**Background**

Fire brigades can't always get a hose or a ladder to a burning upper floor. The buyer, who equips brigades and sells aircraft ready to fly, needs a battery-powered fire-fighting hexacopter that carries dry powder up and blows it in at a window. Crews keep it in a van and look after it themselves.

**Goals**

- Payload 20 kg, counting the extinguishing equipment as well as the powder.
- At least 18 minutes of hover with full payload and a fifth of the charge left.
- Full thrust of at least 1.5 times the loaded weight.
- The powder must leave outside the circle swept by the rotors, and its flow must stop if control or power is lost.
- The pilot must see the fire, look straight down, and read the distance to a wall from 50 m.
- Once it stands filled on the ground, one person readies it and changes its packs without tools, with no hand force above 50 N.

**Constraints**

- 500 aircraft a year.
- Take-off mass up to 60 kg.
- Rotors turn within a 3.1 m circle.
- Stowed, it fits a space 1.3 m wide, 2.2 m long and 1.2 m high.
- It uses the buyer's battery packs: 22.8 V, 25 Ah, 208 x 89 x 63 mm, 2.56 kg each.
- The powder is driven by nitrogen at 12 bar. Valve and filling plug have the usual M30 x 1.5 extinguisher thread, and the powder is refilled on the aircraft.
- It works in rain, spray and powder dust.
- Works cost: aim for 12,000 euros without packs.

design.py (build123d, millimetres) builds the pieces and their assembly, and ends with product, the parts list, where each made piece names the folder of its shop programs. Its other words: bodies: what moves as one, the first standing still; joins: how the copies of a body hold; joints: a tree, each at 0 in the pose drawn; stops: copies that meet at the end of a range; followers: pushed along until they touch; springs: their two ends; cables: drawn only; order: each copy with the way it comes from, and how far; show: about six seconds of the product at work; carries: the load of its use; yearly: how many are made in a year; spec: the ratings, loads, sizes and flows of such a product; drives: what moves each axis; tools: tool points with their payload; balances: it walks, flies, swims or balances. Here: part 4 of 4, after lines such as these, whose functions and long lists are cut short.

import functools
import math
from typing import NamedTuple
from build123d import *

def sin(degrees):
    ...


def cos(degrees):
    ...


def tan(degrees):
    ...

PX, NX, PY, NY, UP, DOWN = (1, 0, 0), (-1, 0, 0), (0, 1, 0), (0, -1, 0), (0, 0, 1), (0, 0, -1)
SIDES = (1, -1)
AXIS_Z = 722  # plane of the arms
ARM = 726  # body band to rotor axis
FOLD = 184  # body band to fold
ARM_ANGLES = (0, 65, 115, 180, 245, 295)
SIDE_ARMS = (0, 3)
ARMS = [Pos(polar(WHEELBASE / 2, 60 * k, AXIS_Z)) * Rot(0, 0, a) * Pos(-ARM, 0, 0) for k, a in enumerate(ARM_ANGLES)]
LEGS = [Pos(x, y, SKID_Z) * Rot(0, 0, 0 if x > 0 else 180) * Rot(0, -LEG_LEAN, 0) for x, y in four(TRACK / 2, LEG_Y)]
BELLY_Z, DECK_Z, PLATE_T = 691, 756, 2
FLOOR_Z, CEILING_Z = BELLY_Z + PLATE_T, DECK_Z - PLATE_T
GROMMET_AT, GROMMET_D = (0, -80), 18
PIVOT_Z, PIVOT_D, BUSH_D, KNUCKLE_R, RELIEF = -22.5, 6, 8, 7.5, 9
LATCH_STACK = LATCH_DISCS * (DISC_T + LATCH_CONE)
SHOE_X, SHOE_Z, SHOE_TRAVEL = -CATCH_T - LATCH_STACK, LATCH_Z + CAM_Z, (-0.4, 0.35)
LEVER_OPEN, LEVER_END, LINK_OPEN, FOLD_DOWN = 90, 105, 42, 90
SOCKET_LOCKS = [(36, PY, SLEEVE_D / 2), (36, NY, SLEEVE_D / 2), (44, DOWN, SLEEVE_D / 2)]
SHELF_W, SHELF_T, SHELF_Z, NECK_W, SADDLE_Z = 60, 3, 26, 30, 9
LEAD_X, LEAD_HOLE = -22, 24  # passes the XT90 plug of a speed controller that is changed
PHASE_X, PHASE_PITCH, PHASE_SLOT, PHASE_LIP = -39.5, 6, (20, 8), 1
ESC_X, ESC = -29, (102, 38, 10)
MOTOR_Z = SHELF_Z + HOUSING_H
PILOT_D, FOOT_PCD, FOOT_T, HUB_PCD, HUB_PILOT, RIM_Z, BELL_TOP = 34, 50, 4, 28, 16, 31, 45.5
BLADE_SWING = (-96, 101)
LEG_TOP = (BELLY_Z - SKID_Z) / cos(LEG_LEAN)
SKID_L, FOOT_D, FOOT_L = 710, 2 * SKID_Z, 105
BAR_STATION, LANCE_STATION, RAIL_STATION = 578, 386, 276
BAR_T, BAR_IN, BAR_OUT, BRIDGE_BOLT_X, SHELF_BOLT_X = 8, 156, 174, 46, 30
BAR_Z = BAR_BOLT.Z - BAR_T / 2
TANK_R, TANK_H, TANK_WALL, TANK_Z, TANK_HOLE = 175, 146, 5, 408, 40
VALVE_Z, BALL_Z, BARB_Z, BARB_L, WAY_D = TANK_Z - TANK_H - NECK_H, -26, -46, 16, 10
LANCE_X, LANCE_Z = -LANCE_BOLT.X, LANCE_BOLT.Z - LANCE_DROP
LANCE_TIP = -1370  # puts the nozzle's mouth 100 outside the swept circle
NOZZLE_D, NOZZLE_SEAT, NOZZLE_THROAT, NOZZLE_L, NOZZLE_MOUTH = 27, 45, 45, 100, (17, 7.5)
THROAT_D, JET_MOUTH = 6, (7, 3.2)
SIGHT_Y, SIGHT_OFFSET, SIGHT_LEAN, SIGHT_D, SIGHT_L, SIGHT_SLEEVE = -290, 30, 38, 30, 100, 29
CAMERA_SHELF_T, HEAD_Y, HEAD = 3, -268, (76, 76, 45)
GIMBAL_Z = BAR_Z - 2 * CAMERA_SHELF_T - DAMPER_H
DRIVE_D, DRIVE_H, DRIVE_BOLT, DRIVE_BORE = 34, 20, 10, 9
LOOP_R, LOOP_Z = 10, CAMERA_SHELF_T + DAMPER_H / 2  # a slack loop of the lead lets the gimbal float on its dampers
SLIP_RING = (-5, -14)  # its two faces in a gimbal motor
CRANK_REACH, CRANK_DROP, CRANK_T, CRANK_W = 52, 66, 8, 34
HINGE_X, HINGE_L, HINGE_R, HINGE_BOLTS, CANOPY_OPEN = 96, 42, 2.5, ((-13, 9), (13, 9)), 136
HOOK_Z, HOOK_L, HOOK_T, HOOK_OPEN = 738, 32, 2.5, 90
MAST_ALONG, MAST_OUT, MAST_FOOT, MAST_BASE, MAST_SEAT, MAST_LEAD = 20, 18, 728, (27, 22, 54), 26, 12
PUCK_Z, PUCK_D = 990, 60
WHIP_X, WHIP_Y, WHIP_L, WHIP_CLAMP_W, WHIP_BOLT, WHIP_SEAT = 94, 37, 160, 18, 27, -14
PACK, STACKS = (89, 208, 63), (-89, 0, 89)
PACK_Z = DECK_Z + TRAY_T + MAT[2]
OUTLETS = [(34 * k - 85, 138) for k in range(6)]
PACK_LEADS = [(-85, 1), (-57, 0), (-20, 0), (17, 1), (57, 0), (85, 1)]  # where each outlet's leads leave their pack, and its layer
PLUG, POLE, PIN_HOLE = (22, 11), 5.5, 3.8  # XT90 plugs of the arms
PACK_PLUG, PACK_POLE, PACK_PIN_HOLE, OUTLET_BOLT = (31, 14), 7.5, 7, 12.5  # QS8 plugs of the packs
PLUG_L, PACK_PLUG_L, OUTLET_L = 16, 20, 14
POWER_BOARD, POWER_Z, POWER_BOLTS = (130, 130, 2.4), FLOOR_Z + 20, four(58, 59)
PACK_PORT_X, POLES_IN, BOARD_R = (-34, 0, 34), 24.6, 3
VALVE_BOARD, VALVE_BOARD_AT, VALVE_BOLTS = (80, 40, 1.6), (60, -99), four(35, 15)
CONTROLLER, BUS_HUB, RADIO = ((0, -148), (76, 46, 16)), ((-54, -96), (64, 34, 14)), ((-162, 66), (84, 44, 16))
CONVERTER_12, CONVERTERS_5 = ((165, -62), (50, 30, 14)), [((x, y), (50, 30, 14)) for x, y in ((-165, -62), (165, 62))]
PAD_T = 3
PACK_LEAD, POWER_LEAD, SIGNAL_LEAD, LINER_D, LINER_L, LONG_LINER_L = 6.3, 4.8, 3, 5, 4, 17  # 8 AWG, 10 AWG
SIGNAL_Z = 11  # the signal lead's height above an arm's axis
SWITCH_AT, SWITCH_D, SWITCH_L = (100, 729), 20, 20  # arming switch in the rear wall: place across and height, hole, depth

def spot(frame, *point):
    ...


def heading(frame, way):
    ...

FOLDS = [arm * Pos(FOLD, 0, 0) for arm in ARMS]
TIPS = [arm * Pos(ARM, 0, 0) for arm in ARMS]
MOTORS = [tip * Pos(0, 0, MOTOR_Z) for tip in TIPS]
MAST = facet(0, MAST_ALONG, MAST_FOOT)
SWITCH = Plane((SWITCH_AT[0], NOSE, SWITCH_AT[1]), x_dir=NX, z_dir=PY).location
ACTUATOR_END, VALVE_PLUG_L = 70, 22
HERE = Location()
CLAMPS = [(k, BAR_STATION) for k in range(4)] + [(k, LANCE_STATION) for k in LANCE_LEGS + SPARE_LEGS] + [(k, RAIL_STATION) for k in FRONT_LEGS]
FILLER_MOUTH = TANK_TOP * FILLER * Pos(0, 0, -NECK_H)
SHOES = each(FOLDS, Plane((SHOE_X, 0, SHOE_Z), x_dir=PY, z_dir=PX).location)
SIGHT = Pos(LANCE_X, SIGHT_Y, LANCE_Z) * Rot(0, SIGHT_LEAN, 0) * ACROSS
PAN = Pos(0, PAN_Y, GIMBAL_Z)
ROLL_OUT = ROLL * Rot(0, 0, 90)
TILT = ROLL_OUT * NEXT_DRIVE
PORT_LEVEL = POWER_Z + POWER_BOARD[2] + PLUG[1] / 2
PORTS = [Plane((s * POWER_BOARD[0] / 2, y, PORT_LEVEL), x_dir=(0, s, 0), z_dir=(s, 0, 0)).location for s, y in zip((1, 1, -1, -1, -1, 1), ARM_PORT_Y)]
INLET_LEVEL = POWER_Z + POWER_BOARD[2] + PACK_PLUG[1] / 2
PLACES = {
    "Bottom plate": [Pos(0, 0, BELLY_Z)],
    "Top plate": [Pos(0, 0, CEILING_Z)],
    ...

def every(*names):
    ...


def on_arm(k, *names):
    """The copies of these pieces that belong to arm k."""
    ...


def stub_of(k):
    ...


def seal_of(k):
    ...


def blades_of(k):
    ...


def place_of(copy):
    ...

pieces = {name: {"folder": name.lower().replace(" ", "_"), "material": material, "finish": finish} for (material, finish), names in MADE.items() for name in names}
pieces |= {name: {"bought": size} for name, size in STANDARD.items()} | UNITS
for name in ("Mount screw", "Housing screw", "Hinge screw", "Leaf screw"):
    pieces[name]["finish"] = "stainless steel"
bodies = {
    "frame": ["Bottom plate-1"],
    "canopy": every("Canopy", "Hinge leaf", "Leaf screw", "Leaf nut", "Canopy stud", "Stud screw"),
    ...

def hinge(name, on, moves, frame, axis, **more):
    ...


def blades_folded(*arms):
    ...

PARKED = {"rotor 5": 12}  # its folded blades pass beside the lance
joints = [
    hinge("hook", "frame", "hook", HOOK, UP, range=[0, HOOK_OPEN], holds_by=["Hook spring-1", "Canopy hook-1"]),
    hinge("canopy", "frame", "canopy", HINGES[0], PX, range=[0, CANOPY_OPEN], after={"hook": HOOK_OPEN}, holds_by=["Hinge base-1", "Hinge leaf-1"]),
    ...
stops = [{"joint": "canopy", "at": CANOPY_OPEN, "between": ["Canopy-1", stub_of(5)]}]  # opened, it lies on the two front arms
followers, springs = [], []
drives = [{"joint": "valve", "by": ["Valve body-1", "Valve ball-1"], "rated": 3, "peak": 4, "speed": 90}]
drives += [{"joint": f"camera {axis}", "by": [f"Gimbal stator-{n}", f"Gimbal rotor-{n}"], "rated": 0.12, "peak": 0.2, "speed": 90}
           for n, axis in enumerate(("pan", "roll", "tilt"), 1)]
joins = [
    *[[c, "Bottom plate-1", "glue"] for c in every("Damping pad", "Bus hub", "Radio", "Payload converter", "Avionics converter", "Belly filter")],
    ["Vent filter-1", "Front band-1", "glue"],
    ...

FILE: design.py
for k in range(6):
    n = k + 1
    bodies[f"arm {n}"] = on_arm(k, "Arm tube", "Outer sleeve", "Fold bush", "Tube rivet", "Motor mount", "Mount screw", "End cap", "Speed controller",
                                "Controller housing", "Housing screw", "Phase grommet", "Motor screw", "Motor base", "Stator", "Bearing outer",
                                "Outer spacer", "Bearing circlip")
    bodies[f"shoe {n}"] = on_arm(k, "Latch shoe", "Shoe clip")
    bodies[f"link {n}"] = on_arm(k, "Latch link", "Latch pin", "Latch clip")
    bodies[f"lever {n}"] = on_arm(k, "Latch lever")
    bodies[f"rotor {n}"] = on_arm(k, "Bell", "Flux ring", "Magnet ring", "Motor shaft", "Bearing inner", "Inner spacer", "Shaft washer", "Shaft screw",
                                  "Lock washer", "Hub yoke", "Hub plate", "Hub screw", "Blade washer", "Blade bush", "Blade bolt", "Blade nut")
    joints += [
        hinge(f"fold {n}", "frame", f"arm {n}", FOLDS[k] * Pos(0, 0, PIVOT_Z), PY, range=[0, FOLD_DOWN], holds_by=on_arm(k, "Friction washer", "Outer sleeve"),
              after={**blades_folded(n), **(PARKED if f"rotor {n}" in PARKED else {}), f"lever {n}": LEVER_OPEN, f"link {n}": LINK_OPEN}),
        hinge(f"link {n}", f"arm {n}", f"link {n}", PLACES["Latch link"][k], PY, range=[0, LINK_OPEN], after={f"lever {n}": LEVER_OPEN}, holds_by="hand"),
        hinge(f"lever {n}", f"link {n}", f"lever {n}", PLACES["Latch lever"][k], DOWN, range=[0, LEVER_END], holds_by=on_arm(k, "Latch lever", "Latch shoe")),
        hinge(f"shoe {n}", "frame", f"shoe {n}", SHOES[k], UP, range=list(SHOE_TRAVEL)) | {"type": "slide"},
        hinge(f"rotor {n}", f"arm {n}", f"rotor {n}", MOTORS[k], DOWN if k % 2 else UP),
    ]
    for side, copy, washer in zip("ab", blades_of(k), on_arm(k, "Blade washer")[::2]):
        bodies[f"blade {n}{side}"] = [copy]
        joints.append(hinge(f"blade {n}{side}", f"rotor {n}", f"blade {n}{side}", place_of(copy), DOWN if k % 2 else UP,
                            range=list(BLADE_SWING), holds_by=[washer, copy]))
    stops += [{"joint": f"fold {n}", "at": at, "between": on_arm(k, "Outer sleeve", "Inner sleeve")} for at in (0, FOLD_DOWN)]
    stops += [{"joint": f"{joint} {n}", "at": at, "between": on_arm(k, name, "Inner sleeve")}
              for joint, at, name in (("link", 0, "Latch link"), ("shoe", SHOE_TRAVEL[0], "Shoe clip"), ("shoe", SHOE_TRAVEL[1], "Latch shoe"))]
    followers.append({"joint": f"shoe {n}", "between": on_arm(k, "Latch shoe", "Latch lever"), "toward": -1})
    springs.append({"copy": f"Latch spring-{n}", "from": ["frame", spot(SHOES[k], 0, 0, LATCH_STACK)], "to": [f"shoe {n}", spot(SHOES[k], 0, 0, 0)]})
    # 0.087 N m for each ampere, 5000 rpm unloaded. A rotor lifts 88 N at 2560 rpm and 4 N m, and 155 N at 3400 rpm and peak torque.
    drives.append({"joint": f"rotor {n}", "by": on_arm(k, "Stator", "Magnet ring"), "rated": 4.3, "peak": 6.9, "speed": 30000})
    joins += [[stub_of(k), c, "glue"] for c in on_arm(k, "Arm socket", "Inner sleeve")]
    joins += [[*on_arm(k, a, b), how] for a, b, how in (
        ("Arm tube", "Outer sleeve", "glue"), ("End cap", "Arm tube", "glue"), ("Motor mount", "Arm tube", "clamp"), ("Fold bush", "Outer sleeve", "press"),
        ("Bearing circlip", "Motor base", "snap"), ("Shoe clip", "Latch shoe", "snap"), ("Phase grommet", "Controller housing", "snap"),
        ("Stator", "Motor base", "glue"),
        ("Magnet ring", "Flux ring", "glue"), ("Flux ring", "Bell", "glue"), ("Motor shaft", "Bell", "press"), ("Speed controller", "Motor mount", "glue"))]
    joins += [[c, stub_of(k), "stake"] for c in on_arm(k, "Stub rivet")] + [[c, f"Arm tube-{n}", "stake"] for c in on_arm(k, "Tube rivet")]
    joins += [[a, b, "snap"] for a, b in zip(on_arm(k, "Latch clip"), on_arm(k, "Latch pin"))]
    joins += [[c, f"Motor base-{n}", "press"] for c in on_arm(k, "Bearing outer")]


# ---- Cables
def cable(d, colour, *stretches):
    """A lead through corners that are bent at just over three diameters; each stretch is (body, frame, corners)."""
    corners = [(body, Vector(spot(frame, *p))) for body, frame, points in stretches for p in points]
    ways = [(b[1] - a[1]).normalized() for a, b in zip(corners, corners[1:])]
    through = [(*corners[0], ways[0])]
    for (body, p), before, after in zip(corners[1:], ways, ways[1:]):
        reach = 3.05 * d * tan(before.get_angle(after) / 2)
        through += [(body, p - before * reach, before), (body, p + after * reach, after)] if reach > 0.5 else [(body, p, after)]
    through.append((*corners[-1], ways[-1]))
    return {"d": d, "finish": f"{colour} rubber", "through": [[body, tuple(p), tuple(way)] for body, p, way in through]}


def fixed(*points):
    return ("frame", HERE, points)


def port(box, x, y, level):
    """From a socket in a boxed unit's lid up to a level."""
    (x0, y0), (_, _, height) = box
    return [(x0 + x, y0 + y, FLOOR_Z + height + PAD_T * (box is CONTROLLER)), (x0 + x, y0 + y, level)]


def header(at, level):
    """From a socket on a board up to a level."""
    return [(*at, POWER_Z + 2.4), (*at, level)]


def along_arm(k, y, z, rise_at):
    """Through stub, fold and tube to the speed controller, in waves that give the fold over 45 mm of slack."""
    wave = [(10, y, z), (35, y, z - 12), (65, y, z + 3), (95, y, z - 12), (120, y, z)]
    slack = [(FOLD + 125 + 32 * n, y, 11 if n % 2 else -11) for n in range(9)]
    return [("frame", ARMS[k], wave), (f"arm {k + 1}", ARMS[k], [(FOLD + 90, y, z), *slack, (ARM - 125, y, z), (ARM + rise_at, y, z), (ARM + rise_at, y, SHELF_Z)])]


AUX_PORTS = [(24, -56), (-24, -56), (0, -56)]  # fused outlets of the power board: payload converter, the two avionics converters
# headers of the valve board: supply, commands, valve, sensor head, aiming camera, and the cameras' data
VALVE_PORTS = [(-4, 13), (-4, -13), (22, 13), (-23, 13), (-23, -13), (-24, 0)]
VALVE_HEADERS = [spot(Pos(VALVE_BOARD_AT), *p)[:2] for p in VALVE_PORTS]

# Rails
#   45.6 V: three pairs of packs in series, 173 A in full hover, 360 A in bursts; a third of it on each pair's QS8 plugs and 8 AWG leads.
#   Avionics, twice: each converter has its own 2 A fuse and its own 5 V feed to the flight controller, which flies on either and supplies
#   the bus hub and the satellite antenna. Each also gives the radio 12 V, through a diode.
#   12 V, 5 A: payload converter, behind its own 5 A fuse. On the valve board the valve, the sensor head and the aiming camera have a fuse each.
# Loads
#   Each rotor: an 80 A speed controller under it, on a 10 AWG pair from an XT90 plug of the power board (29 A, 60 A in bursts) and a bus lead
#   from the hub, on which it reports its current; three 10 AWG phase leads reach the stator. The motors are sensorless and have no brakes.
#   Valve: the valve board's two switches in series (arm, fire), on one two-core lead with a plug; its spring shuts it when either drops.
#   Sensor head and aiming camera: one lead each, with supply and data, from the valve board, which passes the data on to the radio.
#   The gimbal's motors and camera are chained from the sensor head through their slip rings.
#   Rod antennas: a coaxial lead each from the radio, which also feeds its own fan.
#   Stop: the aircraft has no button. The handset disarms the speed controllers, and the six anti-spark plugs isolate the packs.
#   Arming switch: the flight controller arms the motors only when it is on, and doesn't read it once they run.
cables = []
for k in range(6):
    arm, slanted = f"arm {k + 1}", k not in SIDE_ARMS
    for s, colour in zip(SIDES, ("black", "red")):
        start, on_axis = Vector(spot(PORTS[k], s * POLE, 0, PLUG_L)), Vector(spot(ARMS[k], 0, s * POLE, 0))
        knee = on_axis + Vector(heading(ARMS[k], PX)) * ((start.Y - on_axis.Y) / sin(ARM_ANGLES[k]) if slanted else -60)
        cables.append(cable(POWER_LEAD, colour, fixed(start, (knee.X, knee.Y, PORT_LEVEL)), *along_arm(k, s * POLE, PORT_LEVEL - AXIS_Z, LEAD_X + 2)))
    level = AXIS_Z + SIGNAL_Z
    detour = [(100, -30, level)] if k == 0 else [(-105, -20, level)] if k == 3 else [(10, -62, level), (110, -66, level)] if k == 5 else []
    cables.append(cable(SIGNAL_LEAD, "grey", fixed(*port(BUS_HUB, (15, 5, -5, -15, -25, 25)[k], 11, level), *detour),
                        ("frame", ARMS[k], [(-60 if slanted else -100, 0, SIGNAL_Z)]), *along_arm(k, 0, SIGNAL_Z, LEAD_X - 3)))
    for y in (-PHASE_PITCH, 0, PHASE_PITCH):
        cables.append(cable(POWER_LEAD, "black", (arm, TIPS[k], [(PHASE_X, y, SHELF_Z + ESC[2]), (PHASE_X, y, MOTOR_Z + FOOT_T + 1)])))

# Of two neighbouring outlets, the outer poles are linked and the inner ones go to an inlet of the power board.
for k, ((x, y), (leaves, layer)) in enumerate(zip(OUTLETS, PACK_LEADS)):
    side, z, under = (-1, 1)[k % 2], PACK_Z + PACK[2] + (-14, 26)[layer], DECK_Z - OUTLET_L
    for s, colour in zip(SIDES, ("red", "black")):
        pole = x + s * PACK_POLE
        cables.append(cable(PACK_LEAD, colour, fixed((leaves + s * 4.5, PACK[1] / 2, z), (pole, y, z), (pole, y, DECK_Z + 3 + PACK_PLUG_L))))
    pole, inlet, end = x - side * PACK_POLE, PACK_PORT_X[k // 2] + side * PACK_POLE, POWER_BOARD[1] / 2 + PACK_PLUG_L
    cables.append(cable(PACK_LEAD, "black" if side > 0 else "red",
                        fixed((pole, y, under), (pole, y, INLET_LEVEL), (inlet, end + 8, INLET_LEVEL), (inlet, end, INLET_LEVEL))))
    if side > 0:
        middle = (x + OUTLETS[k - 1][0]) / 2
        r = x + PACK_POLE - middle
        cables.append({"d": PACK_LEAD, "finish": "blue rubber", "through": [
            ["frame", (middle + r, y, under), DOWN], ["frame", (middle, y, under - r), NX], ["frame", (middle - r, y, under), UP]]})

for start, end in (
        (header(AUX_PORTS[0], 741), port(CONVERTER_12, -20, 9, 741)), (port(CONVERTER_12, -20, -9, 745), header(VALVE_HEADERS[0], 745)),
        (header(AUX_PORTS[1], 741), port(CONVERTERS_5[0], 20, 9, 741)), (port(CONVERTERS_5[0], 20, -9, 741), port(CONTROLLER, -30, 14, 741)),
        (header(AUX_PORTS[2], 745), port(CONVERTERS_5[1], -20, 9, 745)), (port(CONVERTERS_5[1], -20, -9, 749), port(CONTROLLER, 22, -10, 749)),
        (port(CONVERTERS_5[1], 21, 0, 741), port(RADIO, 27, -8, 741)),
        (port(CONVERTERS_5[0], -10, 9, 741), port(RADIO, -30, -14, 741)), (port(CONTROLLER, -18, 14, 729), port(BUS_HUB, 10, -11, 729)),
        (port(CONTROLLER, 30, 10, 737), header(VALVE_HEADERS[1], 737)), (port(CONTROLLER, -30, 0, 745), port(RADIO, 34, -16, 745)),
        (header(VALVE_HEADERS[5], 749), port(RADIO, 34, 0, 749))):
    cables.append(cable(SIGNAL_LEAD, "grey", fixed(*start, *end[::-1])))
cables.append(cable(SIGNAL_LEAD, "grey", fixed(*port(CONTROLLER, 30, -10, SWITCH_AT[1]), (SWITCH_AT[0], -158, SWITCH_AT[1]), spot(SWITCH, 0, 0, -SWITCH_L))))

cables.append(cable(2.5, "black", fixed(*port(CONTROLLER, 10, 14, MAST_FOOT + MAST_LEAD), (140, 42, MAST_FOOT + MAST_LEAD)),
                    ("frame", MAST, [(-32, 0, MAST_LEAD), (MAST_OUT, 0, MAST_LEAD), (MAST_OUT, 0, PUCK_Z - MAST_FOOT - 8)])))
for k, s in zip(SIDE_ARMS, SIDES):
    cables.append(cable(1.4, "black", fixed(*port(RADIO, s * 36, 14, 737), (s * 95, 30, 737)),
                        ("frame", ARMS[k], [(-105, 12, 0), (WHIP_X, 12, 0), (WHIP_X, WHIP_Y - 2.3, 0)])))

# The payload's three leads leave by the grommet and pass under the bridge.
GX, GY = GROMMET_AT

cables += [
    cable(SIGNAL_LEAD, "black", fixed(*header(VALVE_HEADERS[3], 731), (GX - 3, GY - 2, 731), (GX - 3, GY - 2, 670), (-22, GY, 630), (-22, GY, 591),
                                      (-22, -BAR_OUT, 591), (-22, -205, 570), (-22, HEAD_Y + HEAD[1] / 2, 570))),
    cable(SIGNAL_LEAD, "black", fixed(*header(VALVE_HEADERS[2], 739), (GX + 3, GY - 2, 739), (GX + 3, GY - 2, 670), (22, 110, 640), (22, 110, 560),
                                      (10, TANK_R + 4, 495), (10, TANK_R + 4, 325), (0, 125, VALVE_Z + BALL_Z), (0, ACTUATOR_END + VALVE_PLUG_L, VALVE_Z + BALL_Z))),
    cable(SIGNAL_LEAD, "black", fixed(*header(VALVE_HEADERS[4], 744), (GX, GY + 3, 744), (GX, GY + 3, 676)),
          ("frame", LEGS[2], [(0, -27, LEG_TOP - 35), (0, -22, LEG_TOP - 90), (0, -22, LANCE_STATION + 30)]),
          fixed((LANCE_X + 16, -112, LANCE_Z + 30)), ("frame", SIGHT, [(0, SIGHT_OFFSET, -100), (0, SIGHT_OFFSET, 4)])),
]
CRANK_WAY = [(0, 0, SLIP_RING[1]), (0, 0, -DRIVE_H - 3.5), (0, CRANK_REACH - 11, -DRIVE_H - 3.5), (0, CRANK_REACH + 6, -DRIVE_H - 19),
             *[(0, CRANK_REACH + out, -DRIVE_H - CRANK_DROP) for out in (6, SLIP_RING[0])]]
LOOP = [(0, 0), (2, 0), (2, 2), (-2, 2), (-2, 0), (0, 0)]
DAMPER_WAY = [(0, 0, BAR_Z - GIMBAL_Z), *[(x * LOOP_R, y * LOOP_R, LOOP_Z) for x, y in LOOP], (0, 0, SLIP_RING[0])]
cables += [cable(SIGNAL_LEAD, "black", stretch) for stretch in (
    ("frame", PAN, DAMPER_WAY), ("pan arm", PAN, CRANK_WAY), ("roll arm", ROLL_OUT, CRANK_WAY),
    ("camera", TILT, [(0, 0, SLIP_RING[1]), (0, 0, 22 - CRANK_REACH)]))]


# ---- Order of assembly
def put(names, way, travel, frame=HERE):
    return {"put": [names] if isinstance(names, str) else names, "from": heading(frame, way), "travel": travel}


def drive_in(names, travel=32):
    """Screws, nuts and plugs, each along its own axis; those that point the same way share a step."""
    steps = {}
    for name in names:
        way = heading(place_of(name), UP)
        steps.setdefault(tuple(round(v, 3) for v in way), put([], way, travel))["put"].append(name)
    return list(steps.values())


def group(name, first, *steps):
    return {"group": name, "steps": [{"put": [first] if isinstance(first, str) else first}, *steps]}


def arm_steps(k):
    n, arm = k + 1, ARMS[k]
    own = functools.partial(on_arm, k)
    (lower_outer, upper_outer), (lower_inner, upper_inner), (middle, top) = own("Bearing outer"), own("Bearing inner"), own("Inner spacer")
    rivets = own("Stub rivet")
    antenna = [put(f"Antenna clamp-{k // 3 + 1}", PX, 100, arm), *drive_in([f"Antenna screw-{k // 3 + 1}", f"Long sleeve-{k // 3 + 2}"])] if k in SIDE_ARMS else []
    return [
        group(f"bell {n}", own("Bell"), put(own("Motor shaft"), UP, 50), put(own("Flux ring"), DOWN, 40), put(own("Magnet ring"), DOWN, 40)),
        group(f"motor {n}", own("Motor base"), put([upper_outer, upper_inner], DOWN, 40), put([*own("Outer spacer"), middle], DOWN, 40),
              put([lower_outer, lower_inner], DOWN, 40), put(own("Bearing circlip"), DOWN, 20),
              put(own("Stator"), UP, 40), put(top, UP, 20), put(f"@bell {n}", UP, 50),
              put(own("Shaft washer"), DOWN, 20), put(own("Lock washer"), DOWN, 20), *drive_in(own("Shaft screw")),
              group(f"housing {n}", own("Controller housing"), put(own("Phase grommet"), UP, 10)),
              put(f"@housing {n}", DOWN, 40), *drive_in(own("Motor screw"))),
        group(f"stub {n}", stub_of(k), put(own("Arm socket"), NX, 90, arm), *drive_in(rivets[:len(SOCKET_LOCKS)])),
        group(f"catch {n}", own("Inner sleeve"), put(own("Latch spring"), UP, 20), put(own("Latch shoe"), NX, 16, arm), put(own("Shoe clip"), UP, 20)),
        group(f"outer arm {n}", own("Outer sleeve"), put(own("Fold bush"), PY, 40, arm), put(own("Arm tube"), PX, 80, arm),
              put(own("Motor mount"), PX, 150, arm), *drive_in(own("Mount screw")), *drive_in(own("Tube rivet")), put(own("End cap"), PX, 20, arm),
              put(own("Speed controller"), UP, 30), put(f"@motor {n}", UP, 50), *drive_in(own("Housing screw"))),
        put(f"@stub {n}", PX, 50, arm), *drive_in(own("Flange screw")),
        *antenna, put(f"@catch {n}", PX, 80, arm), *drive_in(rivets[len(SOCKET_LOCKS):]),
        put(f"@outer arm {n}", PX, 40, arm), put(own("Friction washer"), DOWN, 25), put(own("Fold pin"), PY, 45, arm),
        put(own("Fold spring"), NY, 20, arm), *drive_in(own("Fold nut")),
        put(own("Latch link"), UP, 30), put(own("Latch lever"), (-cos(45), 0, sin(45)), 30, arm), put(own("Latch pin"), PY, 30, arm), put(own("Latch clip"), UP, 20),
    ]


def propeller_steps(k):
    own = functools.partial(on_arm, k)
    washers = own("Blade washer")
    return [group(f"propeller {k + 1}", own("Hub yoke"), put(washers[::2], UP, 20), put(blades_of(k), UP, 30), put(own("Blade bush"), UP, 20),
                  put(washers[1::2], UP, 20), put(own("Hub plate"), UP, 20), *drive_in(own("Blade bolt")), *drive_in(own("Blade nut"))),
            put(f"@propeller {k + 1}", UP, 40), *drive_in(own("Hub screw"))]


def gimbal_motor(n):
    return [f"Gimbal stator-{n}", f"Gimbal rotor-{n}"]


clamps, clamp_bolts, clamp_screws, crank_screws = every("Leg clamp"), every("Clamp bolt"), every("Clamp screw"), every("Crank screw")
order = [
    {"put": ["Bottom plate-1"]},
    put(every("Leg socket"), DOWN, 30), *drive_in(every("Leg socket screw")),
    put(every("Root block", "Mast post", "Pillar", "Board post"), UP, 30), *drive_in(every("Belly screw", "Post screw"), 10), put("Grommet-1", UP, 20),
    put(every("Damping pad", "Bus hub", "Radio", "Payload converter", "Avionics converter", "Belly filter"), UP, 70), put("Flight controller-1", UP, 70),
    group("power board", "Power board-1", put(every("Board socket", "Inlet socket"), UP, 20)), put("@power board", UP, 60), put("Valve board-1", UP, 60),
    *drive_in(every("Board screw")), *drive_in(every("Lead plug", "Inlet plug"), 12),
    group("front band", "Front band-1", *drive_in(every("Hinge nut")), put("Vent filter-1", PY, 20)),
    group("rear band", "Rear band-1", *drive_in(every("Hook nut", "Stop nut", "Stop screw")), put("Arming switch-1", PY, 30)), put("@front band", UP, 80), put("@rear band", UP, 80),
    put("Long sleeve-1", PX, 25, MAST), put("Mast base-1", PX, 20, MAST), *drive_in(every("Mast screw")),
    *[step for k in range(6) for step in arm_steps(k)],
    *[put(seal_of(k), NX, 20, ARMS[k]) for k in range(6)],
    group("deck", "Top plate-1", put(every("Deck socket"), UP, 20), *drive_in(every("Socket screw")), *drive_in(every("Socket nut"))),
    put("@deck", UP, 30), *drive_in(every("Deck screw")),
    put("Gasket-1", UP, 30),
    *[put(f"Leg-{k + 1}", DOWN, 70, leg) for k, leg in enumerate(LEGS)], *drive_in(every("Leg rivet"), 10),
    *[step for c, rivet, (k, station) in zip(clamps, every("Clamp rivet"), CLAMPS) for step in (put(c, DOWN, station + 10, LEGS[k]), *drive_in([rivet]))],
    *[put(f"Tee-{k + 1}", DOWN, 40, leg) for k, leg in enumerate(LEGS)], *drive_in(every("Tee rivet")),
    put(every("Skid"), NY, SKID_L), put(every("Skid sleeve")[::2], PY, 120), put(every("Skid sleeve")[1::2], NY, 120),
    put("Cross bar-1", NY, 40), put("Cross bar-2", PY, 40), *drive_in(clamp_bolts[:4] + clamp_screws[:2]), *drive_in(every("Clamp nut")),
    put("Camera shelf-1", DOWN, 10), *drive_in(every("Shelf screw")),
    put("Lance hanger-1", PY, 30), put("Lance hanger-2", NY, 30), *drive_in(clamp_bolts[4:]),
    put("Lance-1", NY, 500), *drive_in(every("Hanger screw")), put("Elbow-1", PY, 40),
    group("tank", "Tank half-1", put("Tank neck-1", DOWN, 20), put("Upper tank half-1", UP, 30), put("Tank boss-1", UP, 20),
          put("Tank neck-2", DOWN, 20, FILLER_MOUTH), put(every("Tank lug"), UP, 20),
          *drive_in(every("Gauge", "Relief valve", "Charging valve")), put("Neck seal-1", DOWN, 20), put(every("Valve body", "Valve ball"), DOWN, 30),
          put("Neck seal-2", DOWN, 20, FILLER_MOUTH), put("Filler plug-1", DOWN, 30, FILLER_MOUTH), put("Bridge-1", UP, 80), *drive_in(every("Tank screw"))),
    put("@tank", DOWN, 620), *drive_in(every("Bridge screw"), 40), *drive_in(every("Valve plug")),
    group("rail", "Rail-1", put("Rail eye-1", NX, 30), put("Rail eye-2", PX, 30)), put("@rail", NY, 80), *drive_in(clamp_screws[2:]),
    group("sight", "Sight holder-1", put("Aiming camera-1", NY, 40), *drive_in(every("Sight screw"))),
    put("@sight", NY, SIGHT_Y - LANCE_TIP + 20), put("Nozzle-1", NY, 60),
    # The hose, with its ferrules already on it, is bent into place and pushed onto both tails
    {"put": ["Hose-1"], "in_place": "threaded"}, {"put": every("Hose clip"), "along": "Hose-1"},
    group("gimbal", gimbal_motor(3), put("Camera barrel-1", PX, 20), *drive_in(every("Barrel screw")[:2], 70),
          group("roll arm", gimbal_motor(2), put("Gimbal arm-2", NY, 20), *drive_in(crank_screws[4:6])),
          put("@roll arm", NX, 30), *drive_in(crank_screws[6:]), put("Camera-1", NY, 80), *drive_in(every("Barrel screw")[2:], 10),
          group("pan arm", gimbal_motor(1), put("Gimbal arm-1", DOWN, 20), *drive_in(crank_screws[:2])),
          put("@pan arm", PY, 30), *drive_in(crank_screws[2:4]), put("Gimbal plate-1", UP, 20), *drive_in(every("Pan screw")),
          put([*every("Damper"), "Cable sleeve-2"], UP, 20)),
    put("Sensor head-1", UP, 20), *drive_in(every("Head screw")),
    put("Cable sleeve-1", DOWN, 20), put("@gimbal", DOWN, 20),
    # The packs are strapped to their tray on the bench; the tray lifts off after four screws and opens the bay
    group("packs", "Battery tray-1", put(every("Battery mat", "Tab pad"), UP, 90),
          put(every("Battery")[0:6:4], UP, 90), put("Battery-3", UP, 90), put(every("Battery")[1:6:4], UP, 80), put("Battery-4", UP, 80),
          {"put": every("Strap"), "in_place": "threaded"}),
    put("@packs", UP, 30), *drive_in(every("Tray screw")), *drive_in(every("Battery plug")),
    group("canopy", "Canopy-1", put("Canopy stud-1", PY, 20), *drive_in(every("Stud screw")),
          *[put([f"Hinge base-{n}", f"Hinge leaf-{n}"], NY, 20) for n in (1, 2)], *drive_in(every("Leaf screw")), *drive_in(every("Leaf nut"))),
    put("@canopy", UP, 140), *drive_in(every("Hinge screw")),
    *[put(c, PY, 20) for c in every("Hook washer", "Canopy hook", "Hook spring", "Hook shim", "Hook pivot")],
    put("Mast bush-1", UP, 30), put("Mast-1", UP, 30), put("Satellite antenna-1", UP, 30), put(every("Rod antenna"), DOWN, 20),
    *[step for k in range(6) for step in propeller_steps(k)],
]


def all_six(joint, value):
    return {f"{joint} {n}": value for n in range(1, 7)}


show = [
    {"move": {**all_six("rotor", 1080), "camera pan": 60, "camera tilt": -60, "camera roll": 15}, "seconds": 1.5, "steady": True},
    {"move": {**all_six("rotor", 2160), "camera pan": 0, "camera tilt": 0, "camera roll": 0, "valve": 90}, "seconds": 1.5, "steady": True},
    {"move": {**all_six("rotor", 2520), **{rotor: 2520 + a for rotor, a in PARKED.items()}, "valve": 0}, "seconds": 1},
    {"move": {**blades_folded(*range(1, 7)), **all_six("lever", LEVER_OPEN), "hook": HOOK_OPEN}, "seconds": 0.8},
    {"move": {**all_six("link", LINK_OPEN), "canopy": 40}, "seconds": 0.5},
    {"move": {**all_six("fold", FOLD_DOWN), "canopy": CANOPY_OPEN}, "seconds": 1.5},
]

product = {
    "name": "Fire-fighting hexacopter",
    "yearly": 500,
    "pieces": pieces,
    "bodies": bodies,
    "joins": joins,
    "joints": joints,
    "stops": stops,
    "followers": followers,
    "springs": springs,
    "drives": drives,
    "tools": [{"on": "Bridge-1", "at": (0, 0, TANK_Z), "payload_kg": 20}],  # the rating counts the tank and lance as well as the powder
    "balances": True,  # it flies
    "carries": [{"on": ["Tank half-1"], "newtons": 150}],
    "cables": cables,
    "order": order,
    "show": show,
    "spec": {
        "grams": 41500,
        "volts": 45.6,
        "watts": 7500,
        "loads": [{"on": "Hub plate-1", "newtons": 150, "way": UP}, {"in": "Tank half-1", "bar": 12},
                  {"on": "Tank half-1", "newtons": 200, "way": PX}],  # the full tank at 1 g sideways
        # The nitrogen carries dry powder
        "flows": [{"of": "nitrogen", "bar": 12, "in": (0, 0, VALVE_Z + 10), "out": (LANCE_X, out, LANCE_Z), "open": {"valve": 90}, "shut": {"valve": 0}, "bore": bore}
                  for out, bore in ((LANCE_TIP, 8), (LANCE_TIP - NOZZLE_L + 5, THROAT_D))],
    },
}
